**Kick-off: tabletop arm therapy robot**

Rehabilitation clinics ask us for a robot that leads a seated patient's forearm across a table after a stroke, while a game on a monitor sets the task. We build to order for single clinics, about 60 machines a year, so each must suit left and right arms and be easy to service on site.

**What it must do**
- Work over a field of at least 400 mm across and 340 mm deep.
- Push or resist with 45 N at the hand in any horizontal direction for a few seconds, and 15 N all day.
- Reach a hand speed of 0.9 m/s.
- Follow a weak patient: no more than 5 N to move it with the power off. On a fault, let the arm go free.
- Measure the force between patient and machine.
- Carry a resting arm of 5 kg. A patient who leans on the forearm support with 200 N must do no harm.
- Carry 200 N at the table's front edge.

**Where it must fit**
- Table surface adjustable by at least 200 mm, starting no higher than 680 mm, with the arm matched to it.
- A wheelchair 700 mm wide must roll in between its feet.
- Parked size at most 1,200 wide, 1,500 long and 1,450 mm high; mass at most 175 kg, so that two staff can roll it between rooms.
- Monitor: 27 inch, 652 x 384 mm, VESA 100.
- Supply: 230 V, at most 1,200 W, through an IEC 60320 C14 inlet. Medical electrical safety to IEC 60601-1.
- A stop within reach on both sides of the table.
- The forearm support comes off without tools, for cleaning.

We have a general metalworking shop and an assembly floor. Regular suppliers cover castings, forgings, extrusions, plastics by every common route, rubber, textiles, surface treatment and electronics.

**Design reasoning**

**A strong arm that must feel like nothing**

Two requirements pull against each other: 45 N at the hand, and no more than 5 N of drag with the power off. I settle the drive train on those, then check it against a 5 kg arm at full reach and a 200 N lean.

A gantry over the table gives a neat rectangle, but it puts rails beside the patient's arm, and the patient has to push a whole cross-beam. A plain two-joint arm has a motor at the elbow. The active parts of a motor this size weigh about 2.2 kg before any housing, and the patient would swing them at 425 mm radius. I put both motors on one upright axis at the cabinet instead. One turns the upper arm. The other turns a 152 mm crank, and a coupler keeps the forearm parallel to it. Only the links and the rotors turn.

The upper arm is 425 mm between centres and the forearm 540. With the origin on the motor axis, I centre a field of 460 x 380 on a point 630 mm in front. Its far corners lie √(230² + 820²) = 852 mm out, where the elbow opens to 123°. Its near edge, at 440 mm, closes the elbow to 53°. The elbow's own stops allow 42° to 127°, so it never comes near straight, where the motors could no longer move the hand in or out.

The crank motor has the longer lever: 45 N x 0.54 m = 24.3 N m. A small motor with a 10:1 gearbox would deliver that, but it multiplies rotor inertia by 100 and adds gear friction, which the patient would feel. I choose frameless torque motors, 150 mm across, of 9 N m continuous and 25 N m peak, with no gearing and no brake. They give 9 / 0.54 = 16.7 N all day. At 180°/s the slowest direction in the field still gives 3.14 x 0.425 x sin 53° = 1.07 m/s. Because the arm lies level, it goes limp safely when the torque is cut.

**Carrying the arm's weight**

The motors face each other, with the upper arm and the crank stacked between them, so each sits close to its bearing. That bearing is a crossed roller, 60 x 90 x 13. If one alone took the 200 N lean at the greatest reach, 865 mm to the wrist plus 413 to the end of the trough, the moment would be 256 N m. Twice that over the 74 mm roller pitch is 6.9 kN, against a rating of 24.3 kN.

The passive pivots each have two angular contact bearings, back to back, with non-contact seals to keep drag down. The links are 50 mm wide, milled hollow from 6061 plate, and the long ones are closed by screwed 3 mm plates. Straight tube would be lighter work, but the upper arm and coupler are kinked to clear their neighbours, and milling makes the eyes and the hollow from one piece. Two of the plates also give access to the force sensor's lead, which runs inside the links and up through an 8 mm bore in the upper motor's shaft. Its plugs are 4 mm across.

At the wrist, a six-axis sensor sits in the forearm's boss. A steel housing hangs from its upper face and holds the trough's post in two 6904 bearings, 25 mm apart. A notch in that housing ends the swivel, so a push against the stop still passes through the sensor and is measured. A lean of 200 N at the very end of the rear cuff, 413 mm out, makes 83 N m, or 83 / 0.025 = 3.3 kN on each bearing. Their static rating is 3.7 kN, and the sensor, 18 mm high, is rated at 100 N m. Bearings 22 mm apart would take 3.8 kN, and a flatter sensor of 80 N m would fall 3 N m short. Under the post is a PTFE glide, 8 mm above the table when both heights match. A hard lean lands there instead of bending the links further.

The trough hangs on a 16 mm bar, held by a lock screw whose dog drops 9 mm into it. At 1.25 mm a turn, eight turns by thumb lever free it.

**Two heights that have to agree**

Hanging the table from the head's columns would put its front edge more than 1.1 m ahead of them, with beams past the patient's knees. I give table and head a pair of bought lifting columns each, 250 mm of stroke, joined by a hexagonal cross shaft. The table's surface then runs from 606 to 856 mm. A hand crank drives it. With about 400 N on the table and 30% screw efficiency, it takes 400 x 0.004 / (2π x 0.3) = 0.85 N m, or 13 N on the 64 mm throw. The price is 50 turns for 200 mm.

The head has a worm motor with a brake: 2π x 2.5 N m x 0.3 / 0.004 m = 1.18 kN, rated at 1,150 N. I estimate the raised mass at 60 kg, or 590 N. A height sensor on each shaft feeds an interlock, which lets the head down only to the table's mark and raises it ahead of a rising table.

The lower motor travels in a well in the cabinet. A sheet guard rides with it, and its apron still laps the fixed centre panel by 15 mm at the top of travel.

**A base that lets a wheelchair in**

The base is laser-cut 8 mm plate with a 3 mm skirt, MIG-welded, with a V in front for the knees. Four legs bolt on. The front pair bend round the wheelchair, and the table columns stand on them. Bolted legs keep the weldments small enough to handle and paint.

At 60 machines a year I avoid closed moulds. Sheet parts are cut and folded, side shells draped, lids vacuum-formed, and the head cover, bracket and cuffs sintered. The motor cover is the exception: two alike per machine make 120 a year, so it is injection-moulded in ABS with 1° of draft. The table is 12 mm phenolic laminate, which wipes clean.

**Power, stops and service**

An isolation transformer of 1,200 VA feeds a 48 V supply for the drives and a 24 V supply for the rest. A stop button lies in a window on each side of the table, with its head 6.5 mm below the surface so that a sliding sleeve misses it. Two channels run through both buttons to a safety relay, which cuts drive torque, the 48 V line and the lift. Cables to the head hang in a slack loop under the guard.

The base and columns go together first. Each motor is built on its plate at the bench, the two are joined by posts, and the head is lowered onto its columns. Then the links close the loop, and the trough, monitor and rear panel follow. Drives, supplies and computer unscrew from the side once a shell is off.

**Check against the brief**

- Field: 460 x 380 with the crank and coupler bare; to be checked again with their guard.
- Force: 46 N peak and 16.7 N continuous by the motors' ratings, before friction. Margins of 1.3 and 1.7 N are thin, so both are to be tested. Friction of more than 25 - 24.3 = 0.7 N m at the crank motor would use up the first, and call for a stronger motor.
- Speed: met by the drive rating, 1.07 m/s.
- Drag of 5 N: to be tested. Free at a stop or a power cut: met, as there is neither gearing nor brake. How computer, encoder and drive faults cut the torque too has to be worked out; the model shows only the stop buttons tripping the relay.
- Force measurement: met, until a hard lean rests the glide on the table. From there part of the load bypasses the sensor, so this stays open: the controller must end the exercise before the glide lands.
- Arm of 5 kg: the motor and wrist bearings carry it; the elbow pivots, and a sag inside the glide's 8 mm, are to be tested.
- Lean of 200 N: met at the wrist, even at the rear cuff's very end, where 0.413 m gives 83 N m and 3.3 kN, inside both the sensor's and the wrist bearings' ratings, with 10 N m left for the trough's own weight. The elbow is in doubt: if its pivot alone took 200 N x 0.953 m = 191 N m, with load centres 23.5 mm apart, each 7002 bearing would see 8 kN, more than twice its static rating. What coupler and glide take off it must be worked out before release, and larger bearings or a wider spacing drawn if that is too little. The sintered trough bracket, links and lifting columns are to be calculated and tested.
- Table edge: 200 N x 0.366 m = 73 N m on the columns. If a load at a corner puts it all on one, each of its rear M6 screws takes about 370 N. The moment that a column's guides may bear is still to be had from its maker. Deflection is to be tested.
- Table height: met, 250 mm from 606.
- Wheelchair: met, 744 mm between the front castors at their worst angle.
- Parked size: met, about 1,090 x 1,330 x 1,283.
- Mass: 155 kg estimated, to be weighed.
- Monitor and inlet: met.
- Power: to be tested. The supplies' labels add up to 1,400 W, so the controller has to hold the drives' 48 V line to 700 W, a limit not yet set up. The 24 V side takes 252 W at most; if 85% of the inlet's power reaches the two lines, that makes 952 / 0.85 = 1,120 W. Whether the peak force stays within the 700 W is part of the test.
- IEC 60601-1: missed while the crank and coupler run bare; the rest is to be tested.
- Left and right arms: field and cuffs are symmetrical; whether the swivel's 180° suits both arms in every corner is to be tested.
- Stops on both sides: met. Trough off without tools: met.

One more trade-off remains: the crank and coupler run uncovered, so a finger can reach them. Guarding them would cost sweep over the table. Even so, both must be guarded before any machine goes to a patient; the guard's form, which has to follow a gap that opens and closes between coupler and upper arm, is to be worked out, and so is whether it takes more than the 60 mm of width and 40 mm of depth that the field has to spare. The model has no such guard yet, so this need is missed. The stop buffers' energy is also still to be proved by test.

design.py (build123d, millimetres) builds the pieces and their assembly, and ends with product, the parts list, where each made piece names the folder of its shop programs. Its other words: bodies: what moves as one, the first standing still; joins: how the copies of a body hold; joints: a tree, each at 0 in the pose drawn; stops: copies that meet at the end of a range; loops: pins that close a linkage; couples: gears, screws, belts and cables; cables: drawn only; order: each copy with the way it comes from, and how far; show: about six seconds of the product at work; carries: the load of its use; yearly: how many are made in a year; spec: the ratings, loads, sizes and flows of such a product; drives: what moves each axis; tools: tool points with their payload. Part 1 of 5:

FILE: design.py
"""Planar arm therapy robot: two coaxial direct-drive motors move a forearm trough over a table through a parallelogram."""
import math
from functools import cache

from build123d import *

# The origin is on the floor under the motor axis; the patient sits at -y.

# ---- Base and legs
SKIRT_Z, DECK_Z, TOE_Z = 82, 162, 130  # lower edge of the skirt, top of deck and legs, lower edge of a leg's toe
PLATE_T, SKIRT_T, WELD_GAP = 8, 3, 0.1
KNEE_Y, KNEE_R, KNEE_ANGLE, KNEE_LENGTH = -8, 85, 45, 253  # the V that makes room for the knees
SKIRT_X, SKIRT_R, SKIRT_END_Y, SKIRT_TAIL = 286, 130, 176, 23
REAR_Y = 367
LEG_W, LEG_R, TOE_R = 90, 130, 42
LEG_X, TOE_Y = 458, -675
FRONT_FLAT = 35  # a front leg keeps its full depth this far from its root
REAR_ANGLE, REAR_LENGTH, REAR_FLAT, REAR_KNEE = 33, 229, 45, (88, 121)
CASTOR_IN, FRONT_FOOT_Y, REAR_FOOT = 32, -435, 80
ROOT_BOLTS = [(y, z) for y in (-28, 28) for z in (96, 140)]
ROOT_WAY_D, ROOT_WAY_Z = 24, 122  # cable way
BOSS_D, BOSS_SPIGOT, POST_D, POST_SPIGOT, POST_Z, SPIGOT_H = 36, 24, 22, 16, 44, 6
LEG_COVER_T, LEG_COVER_LIP, LEG_COVER_R = 14, 3.5, 4
WHEEL_D, WHEEL_W, WHEEL_GAP, TRAIL, CASTOR_TURN = 100, 20, 26, 30, 52
FOOT_PAD_H, FOOT_HEX_H, FOOT_THREAD, FOOT_NUT_H = 18, 6, 35, 5  # a foot screws 15 clear of the floor for rolling
CLIPS_ALONG, CLIP_ASIDE, CLIP_REACH, CLIP_R, CLIP_T = (150, 285), 14, 11, 4.2, 2.6  # P-clips for the table's cable

# ---- Lifting columns
COLUMN_W, COLUMN_L, INNER_W, INNER_L = 64, 134, 55, 125
TABLE_COLUMN_Y, TABLE_COLUMN_H, TABLE_OUT, TABLE_SHAFT_DOWN = -540, 374, 85, 17
HEAD_COLUMN_X, HEAD_COLUMN_Y, HEAD_COLUMN_H, HEAD_OUT, HEAD_SHAFT_DOWN = 102, 227, 568, 90, 42
STROKE, UNDER, LEAD = 250, 30, 4  # both lifts stand UNDER above their lowest, and their scales read the same
COLUMN_FEET = [(x, y) for x in (-18, 18) for y in (-52, 52)]  # M8
COLUMN_TOPS = [(x, y) for x in (-16, 16) for y in (-50, 50)]  # M6
COLUMN_WAY_Y, HEX_AF, SLEEVE_D, SLEEVE_IN = -34, 8, 18, 3
GAUGE_T, GAUGE_BACK, GAUGE_TOP, GAUGE_SLEEVE, GAUGE_X = 16, 20, 18, 10, (-300, 43)  # the height sensors on the table's and the head's shaft
GAUGE_FOOT_HOLES, GAUGE_END_HOLES = (-10, 30), (-18, 8)  # M4
THRUST_D, THRUST_AT = 23, 19  # collars that locate spindle and gear hubs in the column's head; their teeth are left out
CRANK_THROW, CRANK_Y, CRANK_SCREW_SEAT = 64, -446, 16

# ---- Cabinet
PANEL_T, BEND_R, FLANGE = 1.5, 2, 24
FRAME_Z, FRAME_T = 571, 3
SHELL_X, SHELL_T, SHELL_R, SHELL_EDGE_R, SHELL_RETURN, SHELL_ANGLE, SHELL_REAR_Y = 300, 4, 250, 8, 20, 38, 298
SHELL_Z, SHELL_NOTCH_Z, SHELL_TOP, NOTCH_ANGLE, NOTCH_Y = 152, 178, 573.5, -30, 190
BLOCK_L, BLOCK_W, BLOCK_H, BLOCK_HOLE = 30, 20, 15, 22
VENT_START, CENTRE_TOP = 119, 460  # along the V from its tip; the centre panel ends a finger's room under the lowered motor
VENT_ROWS = [208 + 18 * k for k in (*range(10), *range(12, 17))]
VENT_HOLES = [(27, 8), (38, 7), (48, 6), (57, 5), (65, 4.5), (73, 4), (80, 3.5), (87, 3), (94, 3), (100, 3), (106, 3)]  # from the outer edge, diameter
VENT_FINE, VENT_DROP = [24 + 7 * k for k in range(13)], 29
VENT_SCREWS, VENT_SIDE_SCREWS = [(50, 15), (105, 15)], (200, 440)
LID_Z, LID_H, LID_T, LID_DRAFT, LID_NOSE_R, LID_EDGE_R, RIM_W = 575, 47, 3, 3, 42, 12, 26
LID_POST_D, KEYHOLE_D, KEYHOLE_SLIDE = 36, 8, 9
WELL_R, WELL_NECK, WELL_GAP = 116, 88, 2.5
# The guard rides under the lower motor and keeps the well shut at every height: its wall stays below the lid, its back below the top frame, its apron behind the centre panel
GUARD_R, GUARD_GAP, GUARD_ANGLE, GUARD_STRAIGHT = 113, 3, 42, 3
GUARD_Z, GUARD_BACK_Z, APRON_Z, GUARD_LAP, GUARD_SCREW_Y, GUARD_SCREW_X = 390, 340, 225, 13, 90, 60
BULKHEAD_X, BULKHEAD_T, BULKHEAD_FRONT = 150, 2, 20
BULKHEAD_SCREWS, BULKHEAD_WAYS, BULKHEAD_WAY_D = (50, 240), [(55, 500), (55, 362), (330, 198)], 40
AIR_SLOT, AIR_SLOTS = (18, 60), [(344, 275 + 75 * k) for k in range(4)]  # the fan draws through both side bays
REAR_SCREWS = [(x, z) for x in (-136, 136) for z in (200, 535)]
FAN_Z, FAN_PITCH = 440, 105
INLET_SCREWS, INLET_WAY_D = [(-20, 0), (20, 0)], 64  # the push-on receptacles of the inlet stand in this way
INLET_BOX, INLET_BOX_AT = (90, 158, 36), (73, 259)  # along the rear wing, height
# Units on the bulkheads: side, y, z, length, height, depth, pitches of the screws in their ears, plugs
UNITS = {"Servo drive": [(1, y, 475, 100, 150, 45, 70, 162, 6) for y in (140, 260)], "Drive supply": [(1, 160, 262, 240, 125, 60, 190, 137, 3)],
         "Contactor": [(1, 270, 362, 70, 45, 75, 82, 28, 4)], "Safety relay": [(1, 152, 362, 90, 36, 58, 102, 22, 5)],
         "Computer": [(-1, 215, 450, 230, 180, 80, 200, 192, 5)], "Logic supply": [(-1, 110, 260, 159, 97, 38, 117, 109, 4)]}
EAR_T, EAR_EDGE, PLUG_H, CABLE_BEND = 2, 6, 8, 3.1  # bends are counted in cable diameters
LOOP_X, LOOP_DX, LOOP_DY, LOOP_TOP, GRIP_Z, GRIP_T = 121, 6, 8, 400, 462, 14  # where the head's cables leave each bulkhead
# x, y and diameter of the cables that rise into the head: motors, encoders, force sensor, monitor, lift
RISERS = [(0, 135.5, 11), (0, 122, 11), (-25, 124, 4), (25, 124, 4), (-14, 120, 2), (-42, 121, 5), (-42, 131, 5), (16, 136, 7)]
LEAD_PLUG_D, LEAD_PLUG_L, LEAD_PLUG_IN = 4, 16, 5  # the plugs of the force sensor's lead pass every bore and slot on its way
LEAD_SOCKET_D, LEAD_SOCKET_L, LEAD_NUT_H = 6, 13, 2
HEAD_GRIP_AT, HEAD_GRIP_W, HEAD_GRIP_T, HEAD_GRIP_DROP, HEAD_GRIP_LEG = (58, 128), 30, 10, 62, 11
BOARD_L, BOARD_W, BOARD_T, BOARD_AT, BOARD_LIFT = 110, 90, 1.6, (262, 262), 12
BOARD_PLUGS = {"supply": (36, -36), "lift feed": (20, -36), "table": (-8, -36), "fan": (-36, -36), "lift": (28, 36), "safety relay": (-4, 36), "computer": (-32, 36)}
BOARD_HOLES = [(x * (BOARD_L / 2 - 5), y * (BOARD_W / 2 - 5)) for x in (-1, 1) for y in (-1, 1)]
TRANSFORMER_AT, TRANSFORMER_SEAT, EARTH_AT, EARTH_STUD_AT, DECK_WAY = (0, 62), 80, (105, 345), (-105, 215), (-215, -60)

# ---- Table
TABLE_Z, TABLE_T, TABLE_X, TABLE_REAR, TABLE_FRONT, TABLE_R, TABLE_EDGE_R = 624, 12, 502, -450, -906, 190, 4
HOLLOW_Y, HOLLOW_X = -828, 200  # the hollow for the chest: its corners before rounding
WINDOW, WINDOW_AT = (80, 102), (382, -634)
PAN_T, PAN_Z, PAN_X, PAN_REAR, PAN_FRONT, PAN_LEAN = 2, 574, 497, -464, -730, 15
LAP_X, LAP_Y = 325, -590  # the pan is cut back over the patient's lap
BRACKET_T, BRACKET_IN, SHAFT_WAY_D, PAN_NOTCH = 3, 428, 16, 19
TABLE_SCREWS = [(x, -743) for x in (-450, -345, 345, 450)] + [(x, -478) for x in (-330, 0, 330)]
BRACKET_TABLE_SCREWS, SCREW_ROOM = [(462, -630), (462, -695)], (12, 4)
ANGLE_LEG, ANGLE_L, ANGLE_HOLE, ANGLE_PITCH = 24, 34, 16, 20
TRAY_Z, TRAY_W, TRAY_L = 604, 86, 110
TRAY_SCREWS = [(x, y) for x in (-30, 30) for y in (-67, 67)]
STOP_AT, BUTTONS_AT = (0, -7), [(-18, 32), (18, 32)]
PEG_AT, PEG_D, PEG_L = (-672, 596), 8, 24
KEYBOARD, KEYBOARD_Y, KEYBOARD_TOP = (354, 140, 13), -750, 577
HANGER_W, HANGER_T, HANGER_EYE, HANGER_L = 44, 2, 15, 160

# ---- Head: each motor is drawn with its flange face at z = 0 and its link toward +z
LOWER_FACE, UPPER_FACE = 675, 802
FLANGE_D, FLANGE_T, MOTOR_PLATE_T, MOTOR_PLATE_R = 178, 18, 25, 107
ROLLER_D, ROLLER_OD, ROLLER_B, ROLLER_PITCH, ROLLER_Z = 60, 90, 13, 74, -33
PILOT_D, SHOULDER_D, MOTOR_BOLT_R, MOTOR_BOLTS = 82, 68, 81.5, 8
STATOR_D, STATOR_BORE, STACK, END_TURNS, ROTOR_BORE, AIR_GAP, STATOR_Z = 150, 116, 25, 7.5, 98, 0.6, -64
HOUSING_D, HOUSING_END, CAP_T, CAP_BOLTS = 176, -110, 8, 4
TAIL_D, TAIL_FLAT, TAIL_FLAT_L, SHAFT_BORE, HUB_PILOT, HUB_BOLT_R, DOWEL_R = 15, 6.8, 9, 8, 24, 21.5, 40
SHAFT_NOSE, NIP = 17, 0.04  # the nose finds the bearing before the magnets reach the stator; the flange nips the bearing's split ring
READER_HOLES, COVER_BOLT_R, LEAD_WAY = [(37.5, -14), (37.5, 14)], 62, (-57.5, 12)
HUB_D, HUB_H, HUB_TOP_D = 152, 30, 112
STOP_D, STOP_HOLE, SLOT_W, SLOT_DEPTH, BUFFER_W, BUFFER_H, BUFFER_L = 12, 11.98, 16, 13, 14, 12, 28
HUB_STOP_R, HUB_STOP_L, ELBOW_STOP_R, ELBOW_STOP_L, OVERRUN = 58, 24, 37, 28, 3  # a hub's buffers stand OVERRUN beyond the controller's range
COVER_D, COVER_T, COVER_END, COLLAR_BOLT_R, COLLAR_LIP = 222, 3, -153, 98, 3
COVER_RIM, COVER_DRAFT = -FLANGE_T - 0.3, 1  # draft for the mould
TONGUE_X, TONGUE_Y, HEAD_X, HEAD_KNEE_Y, HEAD_REAR, HEAD_TOP, HEAD_BOTTOM, HEAD_R = 82, 150, 133.5, 132, 294, 890, 797, 55
HEAD_POST, HEAD_POST_AT, HEAD_POST_PITCH, HEAD_POST_HOLES = (16, 50), (72, 121), 30, (66, 112)
HEAD_WAY, HEAD_WAY_Y = (104, 32), 126
HEAD_COVER_SCREWS, HEAD_COVER_SEAT = [(way * 120, y) for way in (-1, 1) for y in (153, 227)], 6
LIFT_MOTOR_SCREWS = [(x, HEAD_COLUMN_Y + y) for x in (-20, 20) for y in (-16, 16)]

# ---- Linkage
UPPER_ARM, CRANK, FOREARM = 425, 152, 540  # between centres
SHOULDER_ANGLE, CRANK_ANGLE, TROUGH_ANGLE = -5, 232, 250
SHOULDER_RANGE, CRANK_RANGE, SWIVEL_RANGE = (-70, 20), (-45, 45), (-90, 90)
ELBOW_RANGE = (-15, 70)  # crank less shoulder: the elbow's buffers keep 38 mm between coupler and upper arm
LINK_W, LINK_H, CRANK_H, ROOT_D, LINK_BEVEL = 50, 30, 34, 100, 2
ARM_Z, CRANK_Z, FOREARM_Z = 742, 705, 683
ARM_KINK, COUPLER_KINK = (195, -25), (297, -50)
POCKET_W, LEDGE_W, LINK_SKIN, LINK_COVER_T = 37, 44, 3, 3
LINK_SCREW_Y, LINK_SCREW_PITCH, LINK_SCREW_IN, LINK_BOSS, LINK_SINK_D = 15, 45, 27, 4.5, 9
PIN_D, PIN_BORE, PIN_BEARING_D, PIN_BEARING_B, PIN_LIP, PIN_RING, PIN_NUT_H = 15, 7, 32, 9, 1.5, 3.5, 5
HUB_GRIP, LEAD_WAY_W, PLUG_WAY_W, SEAT_FIT, PIN_HEAD_AF, PIN_HEAD_H, PIN_WASHER_H = 18, 6, 12, 0.02, 17, 3.5, 0.8
RECESS_D, NUT_RECESS, CAP_D, CAP_H, CAP_HOLE_D, CAP_HOLE_R, SPACER_D = 42, 14, 45, 4, 3, 14, 42
CAP_SKIRT, CAP_GROOVE_D, CAP_GROOVE_W, CAP_GROOVE_Z = 3.5, 40.4, 1.4, -1.7  # squeezes a 40 x 1 O-ring by a fifth
LEAD_IN_L, LEAD_IN_ANGLE, LEAD_IN_R = 1, 20, 0.3  # the O-ring's lead-in under each cap, with both edges rounded as ISO 3601-2 asks
WRIST_D, WRIST_FLOOR, WRIST_TOP = 76, 6, 721
SENSOR_D, SENSOR_BORE, SENSOR_H, SENSOR_BOLT_R = 64, 44, 18, 27
SWIVEL_D, SWIVEL_FLANGE, SWIVEL_SKIRT, SWIVEL_BEARING_D, SWIVEL_BEARING_B, SWIVEL_Z = 42, (62, 5), 7, 37, 9, (681, 706)
WRIST_POST_D, WRIST_POST_Z, JOURNAL_D, WRIST_CAP_D, STOP_PIN_D, STOP_PIN_HOLE, STOP_PIN_IN = 28, 646, 20, 68, 6, 5.98, 8
GLIDE_D, GLIDE_T, SPANNER_R, SPANNER_D = 25, 2, 22, 3  # a hard lean lands the glide on the table; holes for a pin spanner in the cap
BAR_D, BAR_Z, BAR_FROM, BAR_TO = 16, 658, -35, 100
KEY_AT, KEY_D, KEY_HOLE, KEY_L = (5, -8), 4, 3.98, 24  # a pin in the post keys the bar's flat, and stops the flat's shoulder with the dog over its hole
DOG_D, DOG_L, DOG_DEPTH, DOG_CONE, LOCK_THREAD, LEVER_D, LEVER_PIN_D = 6, 24, 9, 1.2, 14, 14, 3  # the lock screw's dog stands in a hole in the bar

# ---- Trough: x runs from the handle toward the patient's elbow
BRACKET_W, HANDLE_D, HANDLE_H, HANDLE_Z, HANDLE_PLATE_T = 44, 34, 150, 757, 6
NOSE_SCREWS, HANDLE_PIN = [(x, y) for x in (29.5, 43) for y in (-13, 13)], (11, 0)
ROD_D, ROD_Y, ROD_START, ROD_TILT, ROD_L = 10, 28, (77, 746), 8, 322
YOKE_R, YOKE_TOP, YOKE_NOTCH, YOKE_T, YOKES = 38, 8.5, 15, 16, (-2, 110, 212, 308)
CUFF_W, CUFF_Z, CUFF_R, CUFF_TOPS, CUFF_T, PAD_T, PAD_OVER = 98, 9, 43, (102, 111), 1.6, 8, 4
FRONT_CUFF = [(9, 0), (181, 0), (181, 26, 10), (100, 88, 25), (48, 86, 25), (9, 40, 30)]
REAR_CUFF = [(213, 0), (338, 0), (334, 42, 40), (302, 96, 30), (213, 96, 45)]
STRAP_W, STRAP_T, STRAPS = 62, 3, (42, 248)
STRAP_TAIL = [(CUFF_W / 2 + 9, -30), (CUFF_W / 2 - 8, -12, 8)]
HOOK_W, HOOK_ANGLES, HOOK_IN = 40, (2, 33), 8  # hook tape under the straps

# ---- Monitor and its arm
MONITOR, SCREEN, MONITOR_Y, MONITOR_Z, MONITOR_DEPTH = (652, 384), (598, 336), -166, 1091, 60
VESA, MONITOR_WAY = 100, (38, 250)
ARM_BASE, ARM_ELBOW, ARM_HEAD = (0, 262, 915), (200, 240, 1097), (0, -62, 1075)
LIFT_PIN_IN, LIFT_PIN_RISES, STAY_DROP, LINK_DROP, TILT_Y, TILT_RANGE = 30, (55, 58), 26, 38, -26, 15

# ---- Screws: pitch, clearance hole, cap head, button head, key
METRIC = {3: (0.5, 3.4, 5.5, 5.7, 2.5), 4: (0.7, 4.5, 7, 7.6, 3), 5: (0.8, 5.5, 8.5, 9.5, 4), 6: (1, 6.6, 10, 10.5, 5), 8: (1.25, 9, 13, 14, 6), 10: (1.5, 11, 16, 17.5, 8), 12: (1.75, 13.5, 18, 21, 10)}
CLEAR = {d: row[1] for d, row in METRIC.items()}
TAPPING_PILOT, TAPPING_CLEAR, CLINCH_HOLE, SMALL_CLINCH_HOLE, INSERT_HOLE = 2.7, 4.5, 5.4, 4.2, 5  # for 3.5 tapping screws, M4 and M3 clinch nuts, M4 heat-set inserts
UP = (Align.CENTER, Align.CENTER, Align.MIN)
DOWN = (Align.CENTER, Align.CENTER, Align.MAX)


# ======== Drawing aids
def polar(r, angle, centre=(0, 0)):
    return centre[0] + r * math.cos(math.radians(angle)), centre[1] + r * math.sin(math.radians(angle))


def ring_of(r, count, start=0):
    return [polar(r, start + 360 * k / count) for k in range(count)]


def tan(angle):
    return math.tan(math.radians(angle))


def both_sides(corners):
    """A right half, followed by its mirror image."""
    return [*corners, *((-c[0], *c[1:]) for c in corners[::-1] if c[0])]


def turns(corners, closed):
    """Each corner with its radius, the ways in and out, and the angle that the line turns to the left there."""
    points = [Vector(c[0], c[1]) for c in corners]
    for k, p in enumerate(points):
        into, out = (p - points[k - 1]).normalized(), (points[(k + 1) % len(points)] - p).normalized()
        if not closed:
            into, out = (out if k == 0 else into), (into if k == len(points) - 1 else out)
        yield p, (corners[k][2] if len(corners[k]) > 2 else 0), into, out, math.atan2(into.cross(out).Z, into.dot(out))


def path(corners, closed=False):
    """Lines and arcs through corners (x, y) or (x, y, radius)."""
    edges, ends = [], []
    for p, r, into, out, angle in turns(corners, closed):
        back = r * math.tan(abs(angle) / 2)
        ends.append((p - into * back, p + out * back))
        if back > 1e-6:
            edges.append(Edge.make_tangent_arc(ends[-1][0], into, ends[-1][1]))
    pairs = zip(ends, ends[1:] + ends[:closed])
    return edges + [Edge.make_line(a[1], b[0]) for a, b in pairs if (a[1] - b[0]).length > 1e-6]


def shifted(corners, by, closed=False):
    """The same line, moved to its left."""
    moved = []
    for p, r, into, out, angle in turns(corners, closed):
        way = (into + out).normalized()
        q = p + Vector(-way.Y, way.X) * (by / math.cos(angle / 2))
        moved.append((q.X, q.Y, max(r - math.copysign(1, angle) * by, 0) if r else 0))
    return moved


def outline(corners):
    face = Face(Wire.combine(path(corners, True))[0])
    return face if face.normal_at().Z > 0 else -face


def strip(corners, thickness):
    """The section of a bent sheet that lies to the left of the line."""
    return outline([*corners, *shifted(corners, thickness)[::-1]])


def level(z, way=1):
    """A plane with the piece's own x and y at height z; holes go in against `way`."""
    return Plane((0, 0, z), (1, 0, 0), (0, 0, way))


def spots(plane, points):
    flip = -1 if plane.z_dir.Z < -0.999 else 1
    return [plane.location * Pos(p[0], flip * p[1]) for p in points]


def holes(plane, points, d, depth):
    with Locations(*spots(plane, points)):
        Cylinder(d / 2, depth, align=DOWN, mode=Mode.SUBTRACT)


def tapped(plane, points, d, depth):
    """Blind threads, with the tap drill three pitches deeper."""
    holes(plane, points, d, depth)
    holes(plane, points, d - METRIC[d][0], depth + 3 * METRIC[d][0])


def turned(corners, mode=Mode.ADD):
    """Revolves a half section (radius, z) about z."""
    revolve(Plane.XZ * outline(corners), Axis.Z, mode=mode)


def prism(plane, face, length, mode=Mode.ADD):
    extrude(plane * face, length, dir=plane.z_dir, mode=mode)


def flange(start, end, out, height, t, r=BEND_R):
    """Folds a flange up from a sheet's edge. start and end lie on the face outside the bend; it rises along out x (end - start)."""
    run = Vector(end) - Vector(start)
    prism(Plane(start, out, -run), strip([(0, 0), (r + t, 0, r + t), (r + t, height)], t), -run.length)


def frame(point, angle=0, z=0):
    return Location((point[0], point[1], z), (0, 0, angle))


def other_side(point, angle=0, z=0):
    return frame((-point[0], point[1]), 180 - angle, z)


def xy(place, x=0, y=0):
    p = (place * Pos(x, y)).position
    return p.X, p.Y


def handed(side):
    """Turns what has been built into the left-hand piece."""
    if side < 0:
        mirror(about=Plane.YZ, mode=Mode.REPLACE)


# ======== Places worked out from the sizes
KNEE_TIP = (0, KNEE_Y)
KNEE_END = polar(KNEE_LENGTH, -KNEE_ANGLE, KNEE_TIP)
ROOT_OUT = polar(LEG_W, 90 - KNEE_ANGLE, KNEE_END)
FRONT_ROOT = polar(LEG_W / 2, 90 - KNEE_ANGLE, KNEE_END)
LEG_BEND_Y = FRONT_ROOT[1] - (LEG_X - FRONT_ROOT[0]) * tan(KNEE_ANGLE)
SKIRT_BEND = (SKIRT_X, ROOT_OUT[1] + (SKIRT_X - ROOT_OUT[0]) / tan(KNEE_ANGLE), SKIRT_R)
SKIRT_END = (SKIRT_X, SKIRT_END_Y, 2 * SKIRT_T)
REAR_ROOT_NEAR, REAR_ROOT, REAR_ROOT_FAR = (polar(SKIRT_TAIL + k * LEG_W / 2, 90 + REAR_ANGLE, SKIRT_END) for k in range(3))
REAR_CORNER = (SKIRT_X - (REAR_Y - SKIRT_END_Y) * tan(REAR_ANGLE), REAR_Y)
FRONT_ROOTS = [frame(FRONT_ROOT, -KNEE_ANGLE), other_side(FRONT_ROOT, -KNEE_ANGLE)]
REAR_ROOTS = [frame(REAR_ROOT, REAR_ANGLE), other_side(REAR_ROOT, REAR_ANGLE)]
LEG_AXIS = [FRONT_ROOT, (LEG_X, LEG_BEND_Y, LEG_R), (LEG_X, TOE_Y)]
FRONT_COVER_SCREWS = [xy(FRONT_ROOTS[0], 60), xy(FRONT_ROOTS[0], 250), (LEG_X - 27, TOE_Y + 47), (LEG_X + 27, TOE_Y + 47)]
REAR_COVER_SCREWS = [(40, 0), (150, 0)]
CASTORS = both_sides([(LEG_X, TOE_Y + CASTOR_IN), xy(REAR_ROOTS[0], REAR_LENGTH - CASTOR_IN)])
FEET = both_sides([(LEG_X, FRONT_FOOT_Y), xy(REAR_ROOTS[0], REAR_FOOT)])
TABLE_COLUMNS, HEAD_COLUMNS = both_sides([(LEG_X, TABLE_COLUMN_Y)]), both_sides([(HEAD_COLUMN_X, HEAD_COLUMN_Y)])
TABLE_COLUMN_TOP, HEAD_COLUMN_TOP = DECK_Z + TABLE_COLUMN_H + TABLE_OUT, DECK_Z + HEAD_COLUMN_H + HEAD_OUT
TABLE_SHAFT_Z, HEAD_SHAFT_Z = TABLE_COLUMN_TOP - TABLE_SHAFT_DOWN, HEAD_COLUMN_TOP - HEAD_SHAFT_DOWN
SHELL_NOSE = polar(KNEE_LENGTH + SHELL_RETURN, -KNEE_ANGLE, KNEE_TIP)
SHELL_BEND = (SHELL_X, SHELL_NOSE[1] + (SHELL_X - SHELL_NOSE[0]) * tan(SHELL_ANGLE), SHELL_R)
SHELL_CENTRE = (SHELL_X - SHELL_R, SHELL_BEND[1] + SHELL_R * tan((90 - SHELL_ANGLE) / 2))
SHELL_CORNER = (SHELL_X, SHELL_REAR_Y)
WING_ANGLE = math.degrees(math.atan2(SHELL_REAR_Y - REAR_Y, SHELL_X - REAR_CORNER[0]))
VENT_CORNER = polar(VENT_START, -KNEE_ANGLE, KNEE_TIP)
VENTS = [frame(VENT_CORNER, -KNEE_ANGLE), frame((-VENT_CORNER[0], VENT_CORNER[1]), KNEE_ANGLE)]
VENT_FIXINGS = both_sides([xy(VENTS[0], *p) for p in VENT_SCREWS])
BULKHEAD_FIXINGS = both_sides([(BULKHEAD_X + 15, y) for y in BULKHEAD_SCREWS])
LOW_BLOCKS = [(polar(SHELL_R - SHELL_T - 0.2, -20, SHELL_CENTRE), -20), ((SHELL_X - SHELL_T, 150), 0)]
HIGH_BLOCKS = [(polar(SHELL_R - SHELL_T - 0.2, -42, SHELL_CENTRE), -42), ((SHELL_X - SHELL_T, 90), 0), ((SHELL_X - SHELL_T, 275), 0)]
LID_POSTS = [polar(SHELL_R - RIM_W - 7, -28, SHELL_CENTRE), (SHELL_X - RIM_W - 7, 40), (SHELL_X - RIM_W - 7, 230), (100, 330)]
WING = Plane((*REAR_CORNER, 0), (*polar(-1, WING_ANGLE), 0), (*polar(1, WING_ANGLE + 90), 0))
INLET_PLACE = WING.location * Pos(-INLET_BOX_AT[0], INLET_BOX_AT[1])
PAN_FOOT = PAN_FRONT + (TABLE_Z - PAN_Z) * tan(PAN_LEAN)
ANGLE_PLACE = Pos(PAN_X - BRACKET_T, (PAN_FRONT + PAN_FOOT) / 2, (TABLE_Z + PAN_Z) / 2) * Rot(PAN_LEAN, 0, 0) * Pos(0, PAN_T, -4)
TAB_SCREWS = [(PAN_X - 17, PAN_Z + z) for z in (14, 34)]
MOTORS = [Pos(0, 0, UPPER_FACE) * Rot(0, 180, 0), Pos(0, 0, LOWER_FACE)]
PLATE_BACK = -FLANGE_T - MOTOR_PLATE_T
CAP_BACK = HOUSING_END - CAP_T
HEAD_PLATE_TOP = UPPER_FACE - PLATE_BACK
HEAD_POST_BOLTS = both_sides([(HEAD_POST_AT[0], HEAD_POST_AT[1] + k * HEAD_POST_PITCH / 2) for k in (-1, 1)])
MOTOR_BOLT_AT, COLLAR_BOLT_AT = ring_of(MOTOR_BOLT_R, MOTOR_BOLTS, 22.5), ring_of(COLLAR_BOLT_R, 4, 45)
CAP_BOLT_AT, COVER_BOLT_AT = ring_of(MOTOR_BOLT_R, CAP_BOLTS, 45), ring_of(COVER_BOLT_R, 3, 30)
HUB_BOLT_AT, HUB_STOP_AT, ELBOW_STOP_AT = ring_of(HUB_BOLT_R, 6), (0, HUB_STOP_R), polar(ELBOW_STOP_R, CRANK_ANGLE - SHOULDER_ANGLE + sum(ELBOW_RANGE) / 2 - 180)
HUB_STOP = (HUB_STOP_R, (CRANK_RANGE[1] - CRANK_RANGE[0]) / 2 + OVERRUN)  # radius, and the pin's free swing to each side
ELBOW_STOP = (ELBOW_STOP_R, (ELBOW_RANGE[1] - ELBOW_RANGE[0]) / 2)
SHAFT_TOP = ROLLER_Z + ROLLER_B + SHAFT_NOSE
GUARD_X, GUARD_Y, LOWER_COVER_Z = TONGUE_X + PANEL_T, TONGUE_Y + PANEL_T, LOWER_FACE + COVER_END
GUARD_SCREWS = [Plane((x, y, LOWER_FACE - FLANGE_T - MOTOR_PLATE_T / 2), z_dir=out).location for way in (-1, 1)
                for x, y, out in ((way * GUARD_X, GUARD_SCREW_Y, (way, 0, 0)), (way * GUARD_SCREW_X, GUARD_Y, (0, 1, 0)))]
GAUGE_FOOT = TABLE_SHAFT_Z - PAN_Z - PAN_T
TABLE_GAUGE_SCREWS, HEAD_GAUGE_SCREWS = [(GAUGE_X[0], TABLE_COLUMN_Y + y) for y in GAUGE_FOOT_HOLES], [(GAUGE_X[1], HEAD_COLUMN_Y - z) for z in GAUGE_END_HOLES]
ELBOW, CRANK_PIN = polar(UPPER_ARM, SHOULDER_ANGLE), polar(CRANK, CRANK_ANGLE)
COUPLER_PIN, WRIST = polar(CRANK, CRANK_ANGLE, ELBOW), polar(FOREARM, CRANK_ANGLE, ELBOW)
ARM_PLACE, CRANK_PLACE = frame((0, 0), SHOULDER_ANGLE, ARM_Z), frame((0, 0), CRANK_ANGLE, CRANK_Z)
COUPLER_PLACE, FOREARM_PLACE = frame(CRANK_PIN, SHOULDER_ANGLE, ARM_Z), frame(ELBOW, CRANK_ANGLE, FOREARM_Z)
HUB_TURNS = [-sum(SHOULDER_RANGE) / 2, -sum(CRANK_RANGE) / 2]  # each stop slot is centred on its pin in mid range
HUBS = [Rot(0, 0, turn) * motor for turn, motor in zip(HUB_TURNS, MOTORS)]
PIVOTS = [ELBOW, COUPLER_PIN, CRANK_PIN]
PIN_TOP = PIN_LIP + 2 * PIN_BEARING_B + PIN_RING  # above the underside of upper arm and coupler
WRIST_PLACE = frame(WRIST, TROUGH_ANGLE)
ROD_FRAME = Pos(ROD_START[0], 0, ROD_START[1]) * Rot(0, ROD_TILT, 0)
TROUGH = WRIST_PLACE * ROD_FRAME
SENSOR_Z = FOREARM_Z + WRIST_FLOOR
SENSOR_BOLT_AT, SWIVEL_BOLT_AT = ring_of(SENSOR_BOLT_R, 4, 45), ring_of(SENSOR_BOLT_R, 6, 30)
STOP_PIN_Z, SENSOR_TOP, SWIVEL_TOP = SWIVEL_Z[0] - STOP_PIN_D / 2 - 1.5, SENSOR_Z + SENSOR_H, SWIVEL_Z[1] + SWIVEL_BEARING_B
DOG_Z, LEVER_Z = BAR_Z + BAR_D / 2 - DOG_DEPTH, WRIST_TOP + 2
BAR_FLAT, BAR_SHOULDER = -KEY_AT[1] - KEY_D / 2 - 0.05, KEY_AT[0] + KEY_D / 2 + 0.1
GUIDE_DEPTH = WRIST_TOP - DOG_Z - DOG_L + 3  # from the post's top to the reamed guide of the dog
ARM_REACH = math.dist(ARM_ELBOW[:2], ARM_HEAD[:2])
LIFT_PINS = [(LIFT_PIN_IN, ARM_ELBOW[2] + LIFT_PIN_RISES[0]), (ARM_REACH - LIFT_PIN_IN, ARM_HEAD[2] + LIFT_PIN_RISES[1])]
STAY_PINS, DUCT_LINE = ([(x, z - drop) for x, z in LIFT_PINS] for drop in (STAY_DROP, LINK_DROP))
GRIP_SCREWS = [(BULKHEAD_WAYS[0][0] + way * LOOP_DY, GRIP_Z) for way in (-1, 1)]
FAN_SCREWS = [(x * FAN_PITCH / 2, FAN_Z + z * FAN_PITCH / 2) for x in (-1, 1) for z in (-1, 1)]
VESA_HOLES = [(x * VESA / 2, y * VESA / 2) for x in (-1, 1) for y in (-1, 1)]
CENTRE_NUTS = [vent * Pos(-way * PANEL_T, 15, z) * Rot(0, -90 * way, 0) for way, vent in zip((1, -1), VENTS) for z in VENT_SIDE_SCREWS]
ANGLES = [ANGLE_PLACE, Pos(-2 * (PAN_X - BRACKET_T), 0, 0) * ANGLE_PLACE * Rot(0, 180, 0)]
PAN_SCREWS = [angle * Pos(-ANGLE_HOLE, -PAN_T, k * ANGLE_PITCH / 2) * Rot(90, 0, 0) for angle in ANGLES for k in (-1, 1)]
END_SCREWS = [angle * Pos(BRACKET_T, ANGLE_HOLE, k * ANGLE_PITCH / 2) * Rot(0, 90, 0) for angle in ANGLES for k in (-1, 1)]
ANGLE_NUTS = [angle * place for angle in ANGLES for k in (-1, 1) for place in (Pos(-ANGLE_HOLE, BRACKET_T, k * ANGLE_PITCH / 2) * Rot(-90, 0, 0), Pos(-BRACKET_T, ANGLE_HOLE, k * ANGLE_PITCH / 2) * Rot(0, -90, 0))]
SLEEVE_SCREW_X = (GAUGE_T + GAUGE_SLEEVE) / 2


def block_screws(blocks):
    return both_sides([polar(-BLOCK_HOLE, angle, at) for at, angle in blocks])


def around(centres, pattern):
    return [(c[0] + p[0], c[1] + p[1]) for c in centres for p in pattern]


def unit_holes(row):
    return [(x * row[6] / 2, y * row[7] / 2) for x in (-1, 1) for y in (-1, 1)]


# ======== Base
def make_deck():
    plan = both_sides([(*KNEE_TIP, KNEE_R), KNEE_END, SKIRT_BEND, SKIRT_END, (*REAR_CORNER, 2 * SKIRT_T)])
    with BuildPart() as deck:
        extrude(outline(shifted(plan, SKIRT_T + WELD_GAP, True)), PLATE_T)
        with Locations(*FRONT_ROOTS, *REAR_ROOTS):  # notches for the root plates
            Box(2 * (PLATE_T + WELD_GAP), LEG_W + 2 * WELD_GAP, PLATE_T, align=UP, mode=Mode.SUBTRACT)
        top = level(PLATE_T)
        holes(top, around(HEAD_COLUMNS, COLUMN_FEET) + [TRANSFORMER_AT], CLEAR[8], PLATE_T)
        holes(top, VENT_FIXINGS + BULKHEAD_FIXINGS + block_screws(LOW_BLOCKS), CLEAR[4], PLATE_T)
        holes(top, both_sides([EARTH_AT]), 4, PLATE_T)
        holes(top, [DECK_WAY], ROOT_WAY_D, PLATE_T)
    return deck.part


def skirt(corners):
    with BuildPart() as band:
        extrude(strip(corners, SKIRT_T), DECK_Z - SKIRT_Z)
    return band.part


def make_knee_skirt():
    end = polar(KNEE_LENGTH - PLATE_T, -KNEE_ANGLE, KNEE_TIP)
    return skirt([(-end[0], end[1]), (*KNEE_TIP, KNEE_R), end])


def make_side_skirt():
    return skirt([ROOT_OUT, SKIRT_BEND, SKIRT_END, REAR_ROOT_NEAR])


def make_rear_skirt():
    return skirt(both_sides([REAR_ROOT_FAR, (*REAR_CORNER, 2 * SKIRT_T)]))


def root_plate(width, bolt_hole):
    with BuildPart() as plate:
        with BuildSketch():
            with Locations((0, (SKIRT_Z + DECK_Z) / 2)):
                Rectangle(width, DECK_Z - SKIRT_Z)
        extrude(amount=PLATE_T)
        holes(level(PLATE_T), ROOT_BOLTS, bolt_hole, PLATE_T)
        holes(level(PLATE_T), [(0, ROOT_WAY_Z)], ROOT_WAY_D, PLATE_T)
    return plate.part


def make_base_root():
    return root_plate(LEG_W, CLEAR[8])


def make_leg_root():
    return root_plate(LEG_W - 2 * (SKIRT_T + WELD_GAP), 8)


def leg_plan(axis, start=0):
    """Round a leg from its root, out along one side and back along the other."""
    root = Vector(axis[0]) + (Vector(axis[1][:2]) - Vector(axis[0])).normalized() * start
    right, left = (shifted([(root.X, root.Y), *axis[1:]], way * LEG_W / 2) for way in (-1, 1))
    return [*right[:-1], (*right[-1][:2], TOE_R), (*left[-1][:2], TOE_R), *left[-2::-1]]


def leg_band(axis, root, lower_edge, side=1):
    with BuildPart() as band:
        prism(level(SKIRT_Z), strip(leg_plan(axis), SKIRT_T), DECK_Z - SKIRT_Z)
        under = outline([*lower_edge, (800, TOE_Z), (800, 0), (lower_edge[0][0], 0)])
        extrude(root * (Plane.XZ * under), 400, both=True, mode=Mode.SUBTRACT)
        handed(side)
    return band.part


def make_front_band(side=1):
    straight = math.dist(FRONT_ROOT, (LEG_X, LEG_BEND_Y)) - LEG_R * tan(KNEE_ANGLE / 2)
    return leg_band(LEG_AXIS, FRONT_ROOTS[0], [(FRONT_FLAT, SKIRT_Z), (straight - 2, TOE_Z)], side)


def make_rear_band():
    return leg_band([(0, 0), (REAR_LENGTH, 0)], Pos(), [(REAR_FLAT, SKIRT_Z), REAR_KNEE, (REAR_LENGTH - TOE_R - 2, TOE_Z)])


def make_front_leg_plate():
    with BuildPart() as plate:
        extrude(outline(shifted(leg_plan(LEG_AXIS, PLATE_T), SKIRT_T + WELD_GAP)), PLATE_T)
        top = level(PLATE_T)
        holes(top, CASTORS[:1], BOSS_SPIGOT + 0.4, PLATE_T)
        holes(top, FEET[:1], POST_SPIGOT + 0.4, PLATE_T)
        holes(top, around(TABLE_COLUMNS[:1], COLUMN_FEET), CLEAR[8], PLATE_T)
        holes(top, [(LEG_X, TABLE_COLUMN_Y + COLUMN_WAY_Y)], 16, PLATE_T)
        holes(top, FRONT_COVER_SCREWS, TAPPING_CLEAR, PLATE_T)
        holes(top, [xy(FRONT_ROOTS[0], along, -CLIP_ASIDE - CLIP_REACH) for along in CLIPS_ALONG], 4, PLATE_T)
    return plate.part


def make_rear_leg_plate():
    with BuildPart() as plate:
        extrude(outline(shifted(leg_plan([(0, 0), (REAR_LENGTH, 0)], PLATE_T), SKIRT_T + WELD_GAP)), PLATE_T)
        top = level(PLATE_T)
        holes(top, [(REAR_LENGTH - CASTOR_IN, 0)], BOSS_SPIGOT + 0.4, PLATE_T)
        holes(top, [(REAR_FOOT, 0)], POST_SPIGOT + 0.4, PLATE_T)
        holes(top, REAR_COVER_SCREWS, TAPPING_CLEAR, PLATE_T)
    return plate.part


def spigot_post(d, spigot, length):
    turned([(0, 0), (d / 2 - 1, 0), (d / 2, 1), (d / 2, length), (spigot / 2, length), (spigot / 2, length + SPIGOT_H - 0.5), (spigot / 2 - 0.5, length + SPIGOT_H), (0, length + SPIGOT_H)])


def make_castor_boss():
    with BuildPart() as boss:
        spigot_post(BOSS_D, BOSS_SPIGOT, DECK_Z - PLATE_T - TOE_Z)
        holes(level(0, -1), [(0, 0)], 12, DECK_Z - TOE_Z)  # M12 castor stem
    return boss.part


def make_foot_post():
    with BuildPart() as post:
        spigot_post(POST_D, POST_SPIGOT, DECK_Z - PLATE_T - POST_Z)
        tapped(level(0, -1), [(0, 0)], 10, FOOT_THREAD - 2)  # M10 levelling foot
    return post.part


def leg_cover(axis, screws):
    extrude(outline(shifted(leg_plan(axis, 0.5), -LEG_COVER_LIP)), LEG_COVER_T)
    fillet(edges().group_by(Axis.Z)[-1], LEG_COVER_R)
    holes(level(0, -1), screws, TAPPING_PILOT, 10)


def make_front_leg_cover(side=1):
    with BuildPart() as cover:
        leg_cover(LEG_AXIS, FRONT_COVER_SCREWS)
        with BuildSketch():
            with Locations(TABLE_COLUMNS[0]):
                RectangleRounded(COLUMN_W + 1.5, COLUMN_L + 1.5, 4.5)
        extrude(amount=LEG_COVER_T, mode=Mode.SUBTRACT)
        handed(side)
    return cover.part


def make_rear_leg_cover():
    with BuildPart() as cover:
        leg_cover([(0, 0), (REAR_LENGTH, 0)], REAR_COVER_SCREWS)
    return cover.part


# ======== Cabinet
def vent_pattern():
    """Centres and diameters: rows that sweep down toward the middle, large holes and fine ones in turn."""
    width, first, last = KNEE_LENGTH - VENT_START, VENT_HOLES[0][0], VENT_HOLES[-1][0]
    row = [(s, 0, d) for s, d in VENT_HOLES] + [(s, 9, 3) for s in VENT_FINE]
    return [(width - s, z + up - VENT_DROP * ((s - first) / (last - first)) ** 2, d) for z in VENT_ROWS for s, up, d in row]


def make_vent_panel(side=1):
    width, bend = KNEE_LENGTH - VENT_START, BEND_R + PANEL_T
    low, high = DECK_Z + bend, FRAME_Z - bend
    with BuildPart() as panel:
        prism(Plane.XZ, outline([(bend, low), (width, low), (width, high), (bend, high)]), -PANEL_T)
        flange((width - 10, 0, low), (30, 0, low), (0, 0, -1), FLANGE, PANEL_T)
        flange((30, 0, high), (width - 10, 0, high), (0, 0, 1), FLANGE, PANEL_T)
        flange((bend, 0, low + 6), (bend, 0, CENTRE_TOP), (-1, 0, 0), FLANGE, PANEL_T)
        holes(level(FRAME_Z), VENT_SCREWS, CLINCH_HOLE, FRAME_Z)
        holes(Plane.YZ.offset(PANEL_T), [(15, z) for z in VENT_SIDE_SCREWS], CLEAR[4], PANEL_T)
        add([Solid.make_cylinder(d / 2, 2 * PANEL_T, Plane((x, 1.5 * PANEL_T, z), z_dir=(0, -1, 0))) for x, z, d in vent_pattern()], mode=Mode.SUBTRACT)
        handed(side)
    return panel.part


def make_centre_panel():
    back = polar(FLANGE, 90 - KNEE_ANGLE, VENT_CORNER)
    with BuildPart() as panel:
        plan = both_sides([back, (*VENT_CORNER, BEND_R + PANEL_T), (*KNEE_TIP, KNEE_R)])[::-1]
        prism(level(DECK_Z + 1), strip(plan, PANEL_T), CENTRE_TOP - DECK_Z - 1)
        with Locations(*CENTRE_NUTS):
            Cylinder(CLINCH_HOLE / 2, PANEL_T, align=DOWN, mode=Mode.SUBTRACT)
    return panel.part


def make_bulkhead(side=1):
    bend, rear, inner = BEND_R + BULKHEAD_T, REAR_Y - PANEL_T, BULKHEAD_X + BULKHEAD_T
    low, high, face = DECK_Z + bend, FRAME_Z - bend, Plane.YZ.offset(BULKHEAD_X + BULKHEAD_T)
    with BuildPart() as wall:
        prism(face, outline([(BULKHEAD_FRONT, low), (rear - bend, low), (rear - bend, high), (BULKHEAD_FRONT, high)]), -BULKHEAD_T)
        flange((BULKHEAD_X, BULKHEAD_FRONT, low), (BULKHEAD_X, 270, low), (0, 0, -1), FLANGE, BULKHEAD_T)
        flange((BULKHEAD_X, 270, high), (BULKHEAD_X, BULKHEAD_FRONT, high), (0, 0, 1), FLANGE, BULKHEAD_T)
        flange((inner, rear - bend, high - 8), (inner, rear - bend, low + 8), (0, 1, 0), FLANGE + 2, BULKHEAD_T)
        holes(level(FRAME_Z), BULKHEAD_FIXINGS[:2], CLINCH_HOLE, FRAME_Z)
        holes(Plane.XZ.offset(BULKHEAD_T - rear), REAR_SCREWS[2:], CLINCH_HOLE, BULKHEAD_T)
        holes(face, BULKHEAD_WAYS, BULKHEAD_WAY_D, BULKHEAD_T)
        holes(face, GRIP_SCREWS, TAPPING_CLEAR, BULKHEAD_T)
        with BuildSketch(face):
            with Locations(*AIR_SLOTS):
                SlotOverall(*AIR_SLOT[::-1], rotation=90)
        extrude(amount=-BULKHEAD_T, mode=Mode.SUBTRACT)
        for row in (row for rows in UNITS.values() for row in rows if row[0] == side):
            holes(face, around([row[1:3]], unit_holes(row)), CLINCH_HOLE, BULKHEAD_T)
        if side < 0:
            holes(face, around([BOARD_AT], BOARD_HOLES), CLEAR[3], BULKHEAD_T)
        handed(side)
    return wall.part


def cable_slot(x, y, d, way):
    """In a sketch: a notch that takes a cable from the side."""
    with Locations((x, y + way * 10)):
        SlotCenterToCenter(20, d + 0.4, rotation=90, mode=Mode.SUBTRACT)


def make_cable_grip():
    """x = 0 lies on the bulkhead."""
    middle = LOOP_X - BULKHEAD_X
    with BuildPart() as grip:
        with BuildSketch():
            Rectangle(LOOP_DX + 8 - middle, 2 * LOOP_DY + 8, align=(Align.MAX, Align.CENTER))
            for along, riser in ((-1, RISERS[0]), (1, RISERS[7])):
                for way in (-1, 1):
                    cable_slot(middle + along * LOOP_DX, way * LOOP_DY, riser[2], way)
        extrude(amount=GRIP_T / 2, both=True)
        holes(Plane.YZ, [(way * LOOP_DY, 0) for way in (-1, 1)], TAPPING_PILOT, 14)
    return grip.part


def make_head_cable_grip():
    """z = 0 lies under the lower plate."""
    legs = both_sides([HEAD_GRIP_AT])
    with BuildPart() as grip:
        with BuildSketch(level(-HEAD_GRIP_DROP)):
            with Locations((0, HEAD_GRIP_AT[1])):
                RectangleRounded(2 * HEAD_GRIP_AT[0] + HEAD_GRIP_LEG + 2, HEAD_GRIP_W, 5)
            for x, y, d in RISERS[:4] + RISERS[5:]:
                cable_slot(x, y, d, 1 if y > HEAD_GRIP_AT[1] else -1)
            with Locations(RISERS[4][:2]):
                Circle(LEAD_SOCKET_D / 2 + 0.2, mode=Mode.SUBTRACT)
        extrude(amount=HEAD_GRIP_T)
        with Locations(*legs):
            Cylinder(HEAD_GRIP_LEG / 2, HEAD_GRIP_DROP, align=DOWN)
        holes(level(0), legs, CLEAR[5], HEAD_GRIP_DROP)
    return grip.part


def well_plan(gap):
    """The room for the lower motor, the head posts and the two columns."""
    x, front, rear = HEAD_COLUMN_X + COLUMN_W / 2 + gap, HEAD_COLUMN_Y - COLUMN_L / 2 - gap, HEAD_COLUMN_Y + COLUMN_L / 2 + gap
    neck = WELL_NECK + gap - WELL_GAP
    with BuildSketch() as plan:
        add(outline(both_sides([(neck, 0), (neck, front, 3), (x, front, 7), (x, rear, 7)])))
        Circle(WELL_R + gap - WELL_GAP)
    return plan.sketch

def make_top_frame():
    plan = both_sides([KNEE_TIP, (*SHELL_NOSE, 12), SHELL_BEND, (*SHELL_CORNER, 12), (*REAR_CORNER, 12)])
    with BuildPart() as plate:
        extrude(outline(shifted(plan, SHELL_T + 1, True)), FRAME_T)
        extrude(well_plan(WELL_GAP + 3), FRAME_T, mode=Mode.SUBTRACT)
        with Locations((0, GUARD_Y + GUARD_GAP + 1)):  # a tongue closes the well between the columns
            Box(2 * (HEAD_COLUMN_X - WELL_GAP - 3) - COLUMN_W, COLUMN_L + 20, FRAME_T, align=(Align.CENTER, Align.MIN, Align.MIN))
        with Locations((0, KNEE_END[1] + SHELL_T + 1)):  # the shells' front returns slide past
            Box(2 * SHELL_X, 40, FRAME_T, align=(Align.CENTER, Align.MAX, Align.MIN), mode=Mode.SUBTRACT)
        holes(level(FRAME_T), VENT_FIXINGS + BULKHEAD_FIXINGS + block_screws(HIGH_BLOCKS), CLEAR[4], FRAME_T)
        holes(level(FRAME_T), both_sides(LID_POSTS[3:]), TAPPING_CLEAR, FRAME_T)
        with BuildSketch():  # keyholes: a lid slides in on three screws, and the fourth, behind the rear panel, locks it
            with Locations(*both_sides(around(LID_POSTS[:3], [(KEYHOLE_SLIDE / 2, 0)]))):
                SlotCenterToCenter(KEYHOLE_SLIDE, TAPPING_CLEAR)
            with Locations(*both_sides(around(LID_POSTS[:3], [(KEYHOLE_SLIDE, 0)]))):
                Circle(KEYHOLE_D / 2)
        extrude(amount=FRAME_T, mode=Mode.SUBTRACT)
    return plate.part


def make_guard_back():
    """A channel round the lower plate's tongue."""
    top = LOWER_FACE - FLANGE_T - 2
    with BuildPart() as back:
        prism(level(GUARD_Z), strip(both_sides([(GUARD_X, GUARD_X * tan(GUARD_ANGLE)), (GUARD_X, GUARD_Y, BEND_R + PANEL_T)]), PANEL_T), top - GUARD_Z)
        prism(Plane.XZ.offset(-GUARD_Y), outline(both_sides([(GUARD_X - 8, GUARD_BACK_Z, 6), (GUARD_X - 8, GUARD_Z)])), PANEL_T)
        with Locations(*GUARD_SCREWS):
            Cylinder(CLEAR[4] / 2, PANEL_T, align=DOWN, mode=Mode.SUBTRACT)
    return back.part


def make_guard_wall():
    """Rolled, with the straight ends that the rolls leave; it laps the foot of the motor cover, so that no edge passes the lid's."""
    sweep = GUARD_ANGLE + KNEE_ANGLE - 0.2
    end, corner = (GUARD_R / math.cos(math.radians(angle)) for angle in (GUARD_STRAIGHT, sweep / 2 - GUARD_STRAIGHT))
    with BuildPart() as wall:
        extrude(strip([(end, 0), (*polar(corner, sweep / 2), GUARD_R), polar(end, sweep)], PANEL_T), LOWER_COVER_Z + GUARD_LAP - GUARD_Z)
    return wall.part


def make_guard_apron():
    end = polar(GUARD_R + KNEE_Y * math.sin(math.radians(KNEE_ANGLE)), -KNEE_ANGLE, KNEE_TIP)
    with BuildPart() as apron:
        line = shifted([(-end[0], end[1]), (*KNEE_TIP, KNEE_R), end], PANEL_T + GUARD_GAP)
        prism(level(APRON_Z), strip(line, PANEL_T), LOWER_COVER_Z - 2 - APRON_Z)
    return apron.part


def make_rear_panel():
    wing = math.dist(REAR_CORNER, SHELL_CORNER) - SHELL_RETURN - 1
    with BuildPart() as panel:
        plan = both_sides([polar(wing, WING_ANGLE, REAR_CORNER), (*REAR_CORNER, BEND_R + PANEL_T)])
        prism(level(SHELL_NOTCH_Z - 1), strip(plan, PANEL_T), SHELL_TOP - SHELL_NOTCH_Z + 1)
        inside = Plane.XZ.offset(PANEL_T - REAR_Y)
        prism(inside, outline(both_sides([(REAR_CORNER[0] - 10, DECK_Z + 1), (REAR_CORNER[0] - 10, SHELL_NOTCH_Z)])), -PANEL_T)
        holes(inside, REAR_SCREWS + FAN_SCREWS, CLEAR[4], PANEL_T)
        holes(inside, [EARTH_STUD_AT], 4, PANEL_T)
        holes(inside, around([(0, FAN_Z)], [p for k in range(1, 6) for p in ring_of(10.5 * k, 6 * k)]), 7.5, PANEL_T)  # fan guard
        with Locations(INLET_PLACE):
            Cylinder(INLET_WAY_D / 2, PANEL_T, align=DOWN, mode=Mode.SUBTRACT)
    return panel.part


def make_inlet_box():
    bend, depth = BEND_R + PANEL_T, INLET_BOX[2]
    x, y = INLET_BOX[0] / 2 - bend, INLET_BOX[1] / 2 - bend
    with BuildPart() as box:
        with Locations((0, 0, depth)):
            Box(2 * x, 2 * y, PANEL_T, align=DOWN)
        for a, b, out in (((x, y), (x, -y), (1, 0)), ((-x, -y), (-x, y), (-1, 0)), ((-x, y), (x, y), (0, 1)), ((x, -y), (-x, -y), (0, -1))):
            flange((*a, depth), (*b, depth), (*out, 0), depth, PANEL_T)
        with Locations((0, 0, depth)):  # cut-out of an IEC 60320 C14 inlet with switch and fuse
            Box(27.5, 47.5, PANEL_T, align=DOWN, mode=Mode.SUBTRACT)
        holes(level(depth), INLET_SCREWS, SMALL_CLINCH_HOLE, PANEL_T)
    return box.part


def make_side_shell(side=1):
    plan = [polar(KNEE_LENGTH + 1, -KNEE_ANGLE, KNEE_TIP), (*SHELL_NOSE, SHELL_EDGE_R), SHELL_BEND, (*SHELL_CORNER, SHELL_EDGE_R), polar(-SHELL_RETURN, WING_ANGLE, SHELL_CORNER)]
    with BuildPart() as shell:
        prism(level(SHELL_Z), strip(plan, SHELL_T), SHELL_TOP - SHELL_Z)
        with Locations(frame(SHELL_CENTRE, NOTCH_ANGLE)):  # notches over the legs
            Box(400, 300, SHELL_NOTCH_Z, align=(Align.MIN, Align.MAX, Align.MIN), mode=Mode.SUBTRACT)
        with Locations((0, NOTCH_Y)):
            Box(400, 300, SHELL_NOTCH_Z, align=Align.MIN, mode=Mode.SUBTRACT)
        handed(side)
    return shell.part


def make_shell_block():
    with BuildPart() as block:
        Box(BLOCK_L, BLOCK_W, BLOCK_H, align=(Align.MAX, Align.CENTER, Align.MIN))
        holes(level(BLOCK_H), [(-BLOCK_HOLE, 0)], INSERT_HOLE, BLOCK_H)
    return block.part


@cache
def lid_form(wall=0):
    """The shape that lid and rim share: its outside, or with `wall` the tool that both are formed on."""
    start, below, height = polar(-50, -KNEE_ANGLE, KNEE_TIP), 10 * bool(wall), LID_H - wall
    plan = [start, SHELL_NOSE, SHELL_BEND, (*SHELL_CORNER, 20), (*REAR_CORNER, 40), (start[0], REAR_Y)]
    lean = (height + below) * tan(LID_DRAFT)
    with BuildPart() as form:
        extrude(level(-below) * outline(shifted(plan, wall - below * tan(LID_DRAFT), True)), height + below, taper=LID_DRAFT)
        front = wall - below * tan(LID_DRAFT)
        nose = [(front, -below), (front + lean, height, LID_NOSE_R - wall), (200, height), (200, 80), (-20, 80), (-20, -below)]
        extrude(frame(KNEE_TIP, 90 - KNEE_ANGLE) * (Plane.XZ * outline(nose)), 400, both=True, mode=Mode.SUBTRACT)
        sides = [f for f in form.faces() if abs(f.normal_at().Z) < 0.1 and f.normal_at().dot(Vector(1, 1, 0)) > 0.3]
        fillet([e for e in form.edges() if e.center().Z > 0 and sum(e in f.edges() for f in sides) == 1 and e.center().X > start[0] + 10], LID_EDGE_R - wall)
    return form.part


def rim_line(gap):
    return shifted([polar(-60, SHELL_ANGLE, SHELL_NOSE), SHELL_BEND, (SHELL_X, REAR_Y + 40)], RIM_W + gap)


def make_lid(side=1):
    line = rim_line(0.2)
    with BuildPart() as lid:
        add(lid_form())
        add(lid_form(LID_T), mode=Mode.SUBTRACT)
        extrude(outline([*line, (0.5, line[-1][1]), (0.5, line[0][1])]), LID_H + 1, mode=Mode.INTERSECT)
        extrude(well_plan(WELL_GAP), LID_H, mode=Mode.SUBTRACT)
        handed(side)
    return lid.part


def make_rim(side=1):
    line = rim_line(-0.2)
    with BuildPart() as rim:
        add(lid_form())
        add(lid_form(LID_T), mode=Mode.SUBTRACT)
        extrude(outline([*line, (2 * SHELL_X, line[-1][1]), (2 * SHELL_X, line[0][1])]), LID_H + 1, mode=Mode.INTERSECT)
        handed(side)
    return rim.part


def make_lid_post():
    with BuildPart() as post:
        Cylinder(LID_POST_D / 2, LID_Z + LID_H - LID_T - FRAME_Z - FRAME_T, align=UP)
        holes(level(0, -1), [(0, 0)], TAPPING_PILOT, 14)
    return post.part


def make_board():
    with BuildPart() as board:
        with BuildSketch():
            Rectangle(BOARD_L, BOARD_W)
        extrude(amount=BOARD_T)
        holes(level(BOARD_T), BOARD_HOLES, 3.2, BOARD_T)
    return board.part


# ======== Table
def make_table_top():
    plan = both_sides([(0, HOLLOW_Y, 330), (HOLLOW_X, TABLE_FRONT, 330), (TABLE_X, TABLE_FRONT, TABLE_R), (TABLE_X, TABLE_REAR, 10)])
    with BuildPart() as top:
        with BuildSketch():
            add(outline(plan))
            with Locations(*both_sides([WINDOW_AT])):
                RectangleRounded(*WINDOW, 7, mode=Mode.SUBTRACT)
        extrude(amount=TABLE_T)
        fillet(top.faces().sort_by(Axis.Z)[-1].edges() + top.faces().sort_by(Axis.Z)[0].outer_wire().edges(), TABLE_EDGE_R)
        holes(level(0, -1), TABLE_SCREWS + both_sides(BRACKET_TABLE_SCREWS) + around(both_sides([WINDOW_AT]), TRAY_SCREWS), TAPPING_PILOT, 9)
        holes(level(0, -1), around(TABLE_COLUMNS, COLUMN_TOPS), *SCREW_ROOM)  # room for the column screws' heads
    return top.part
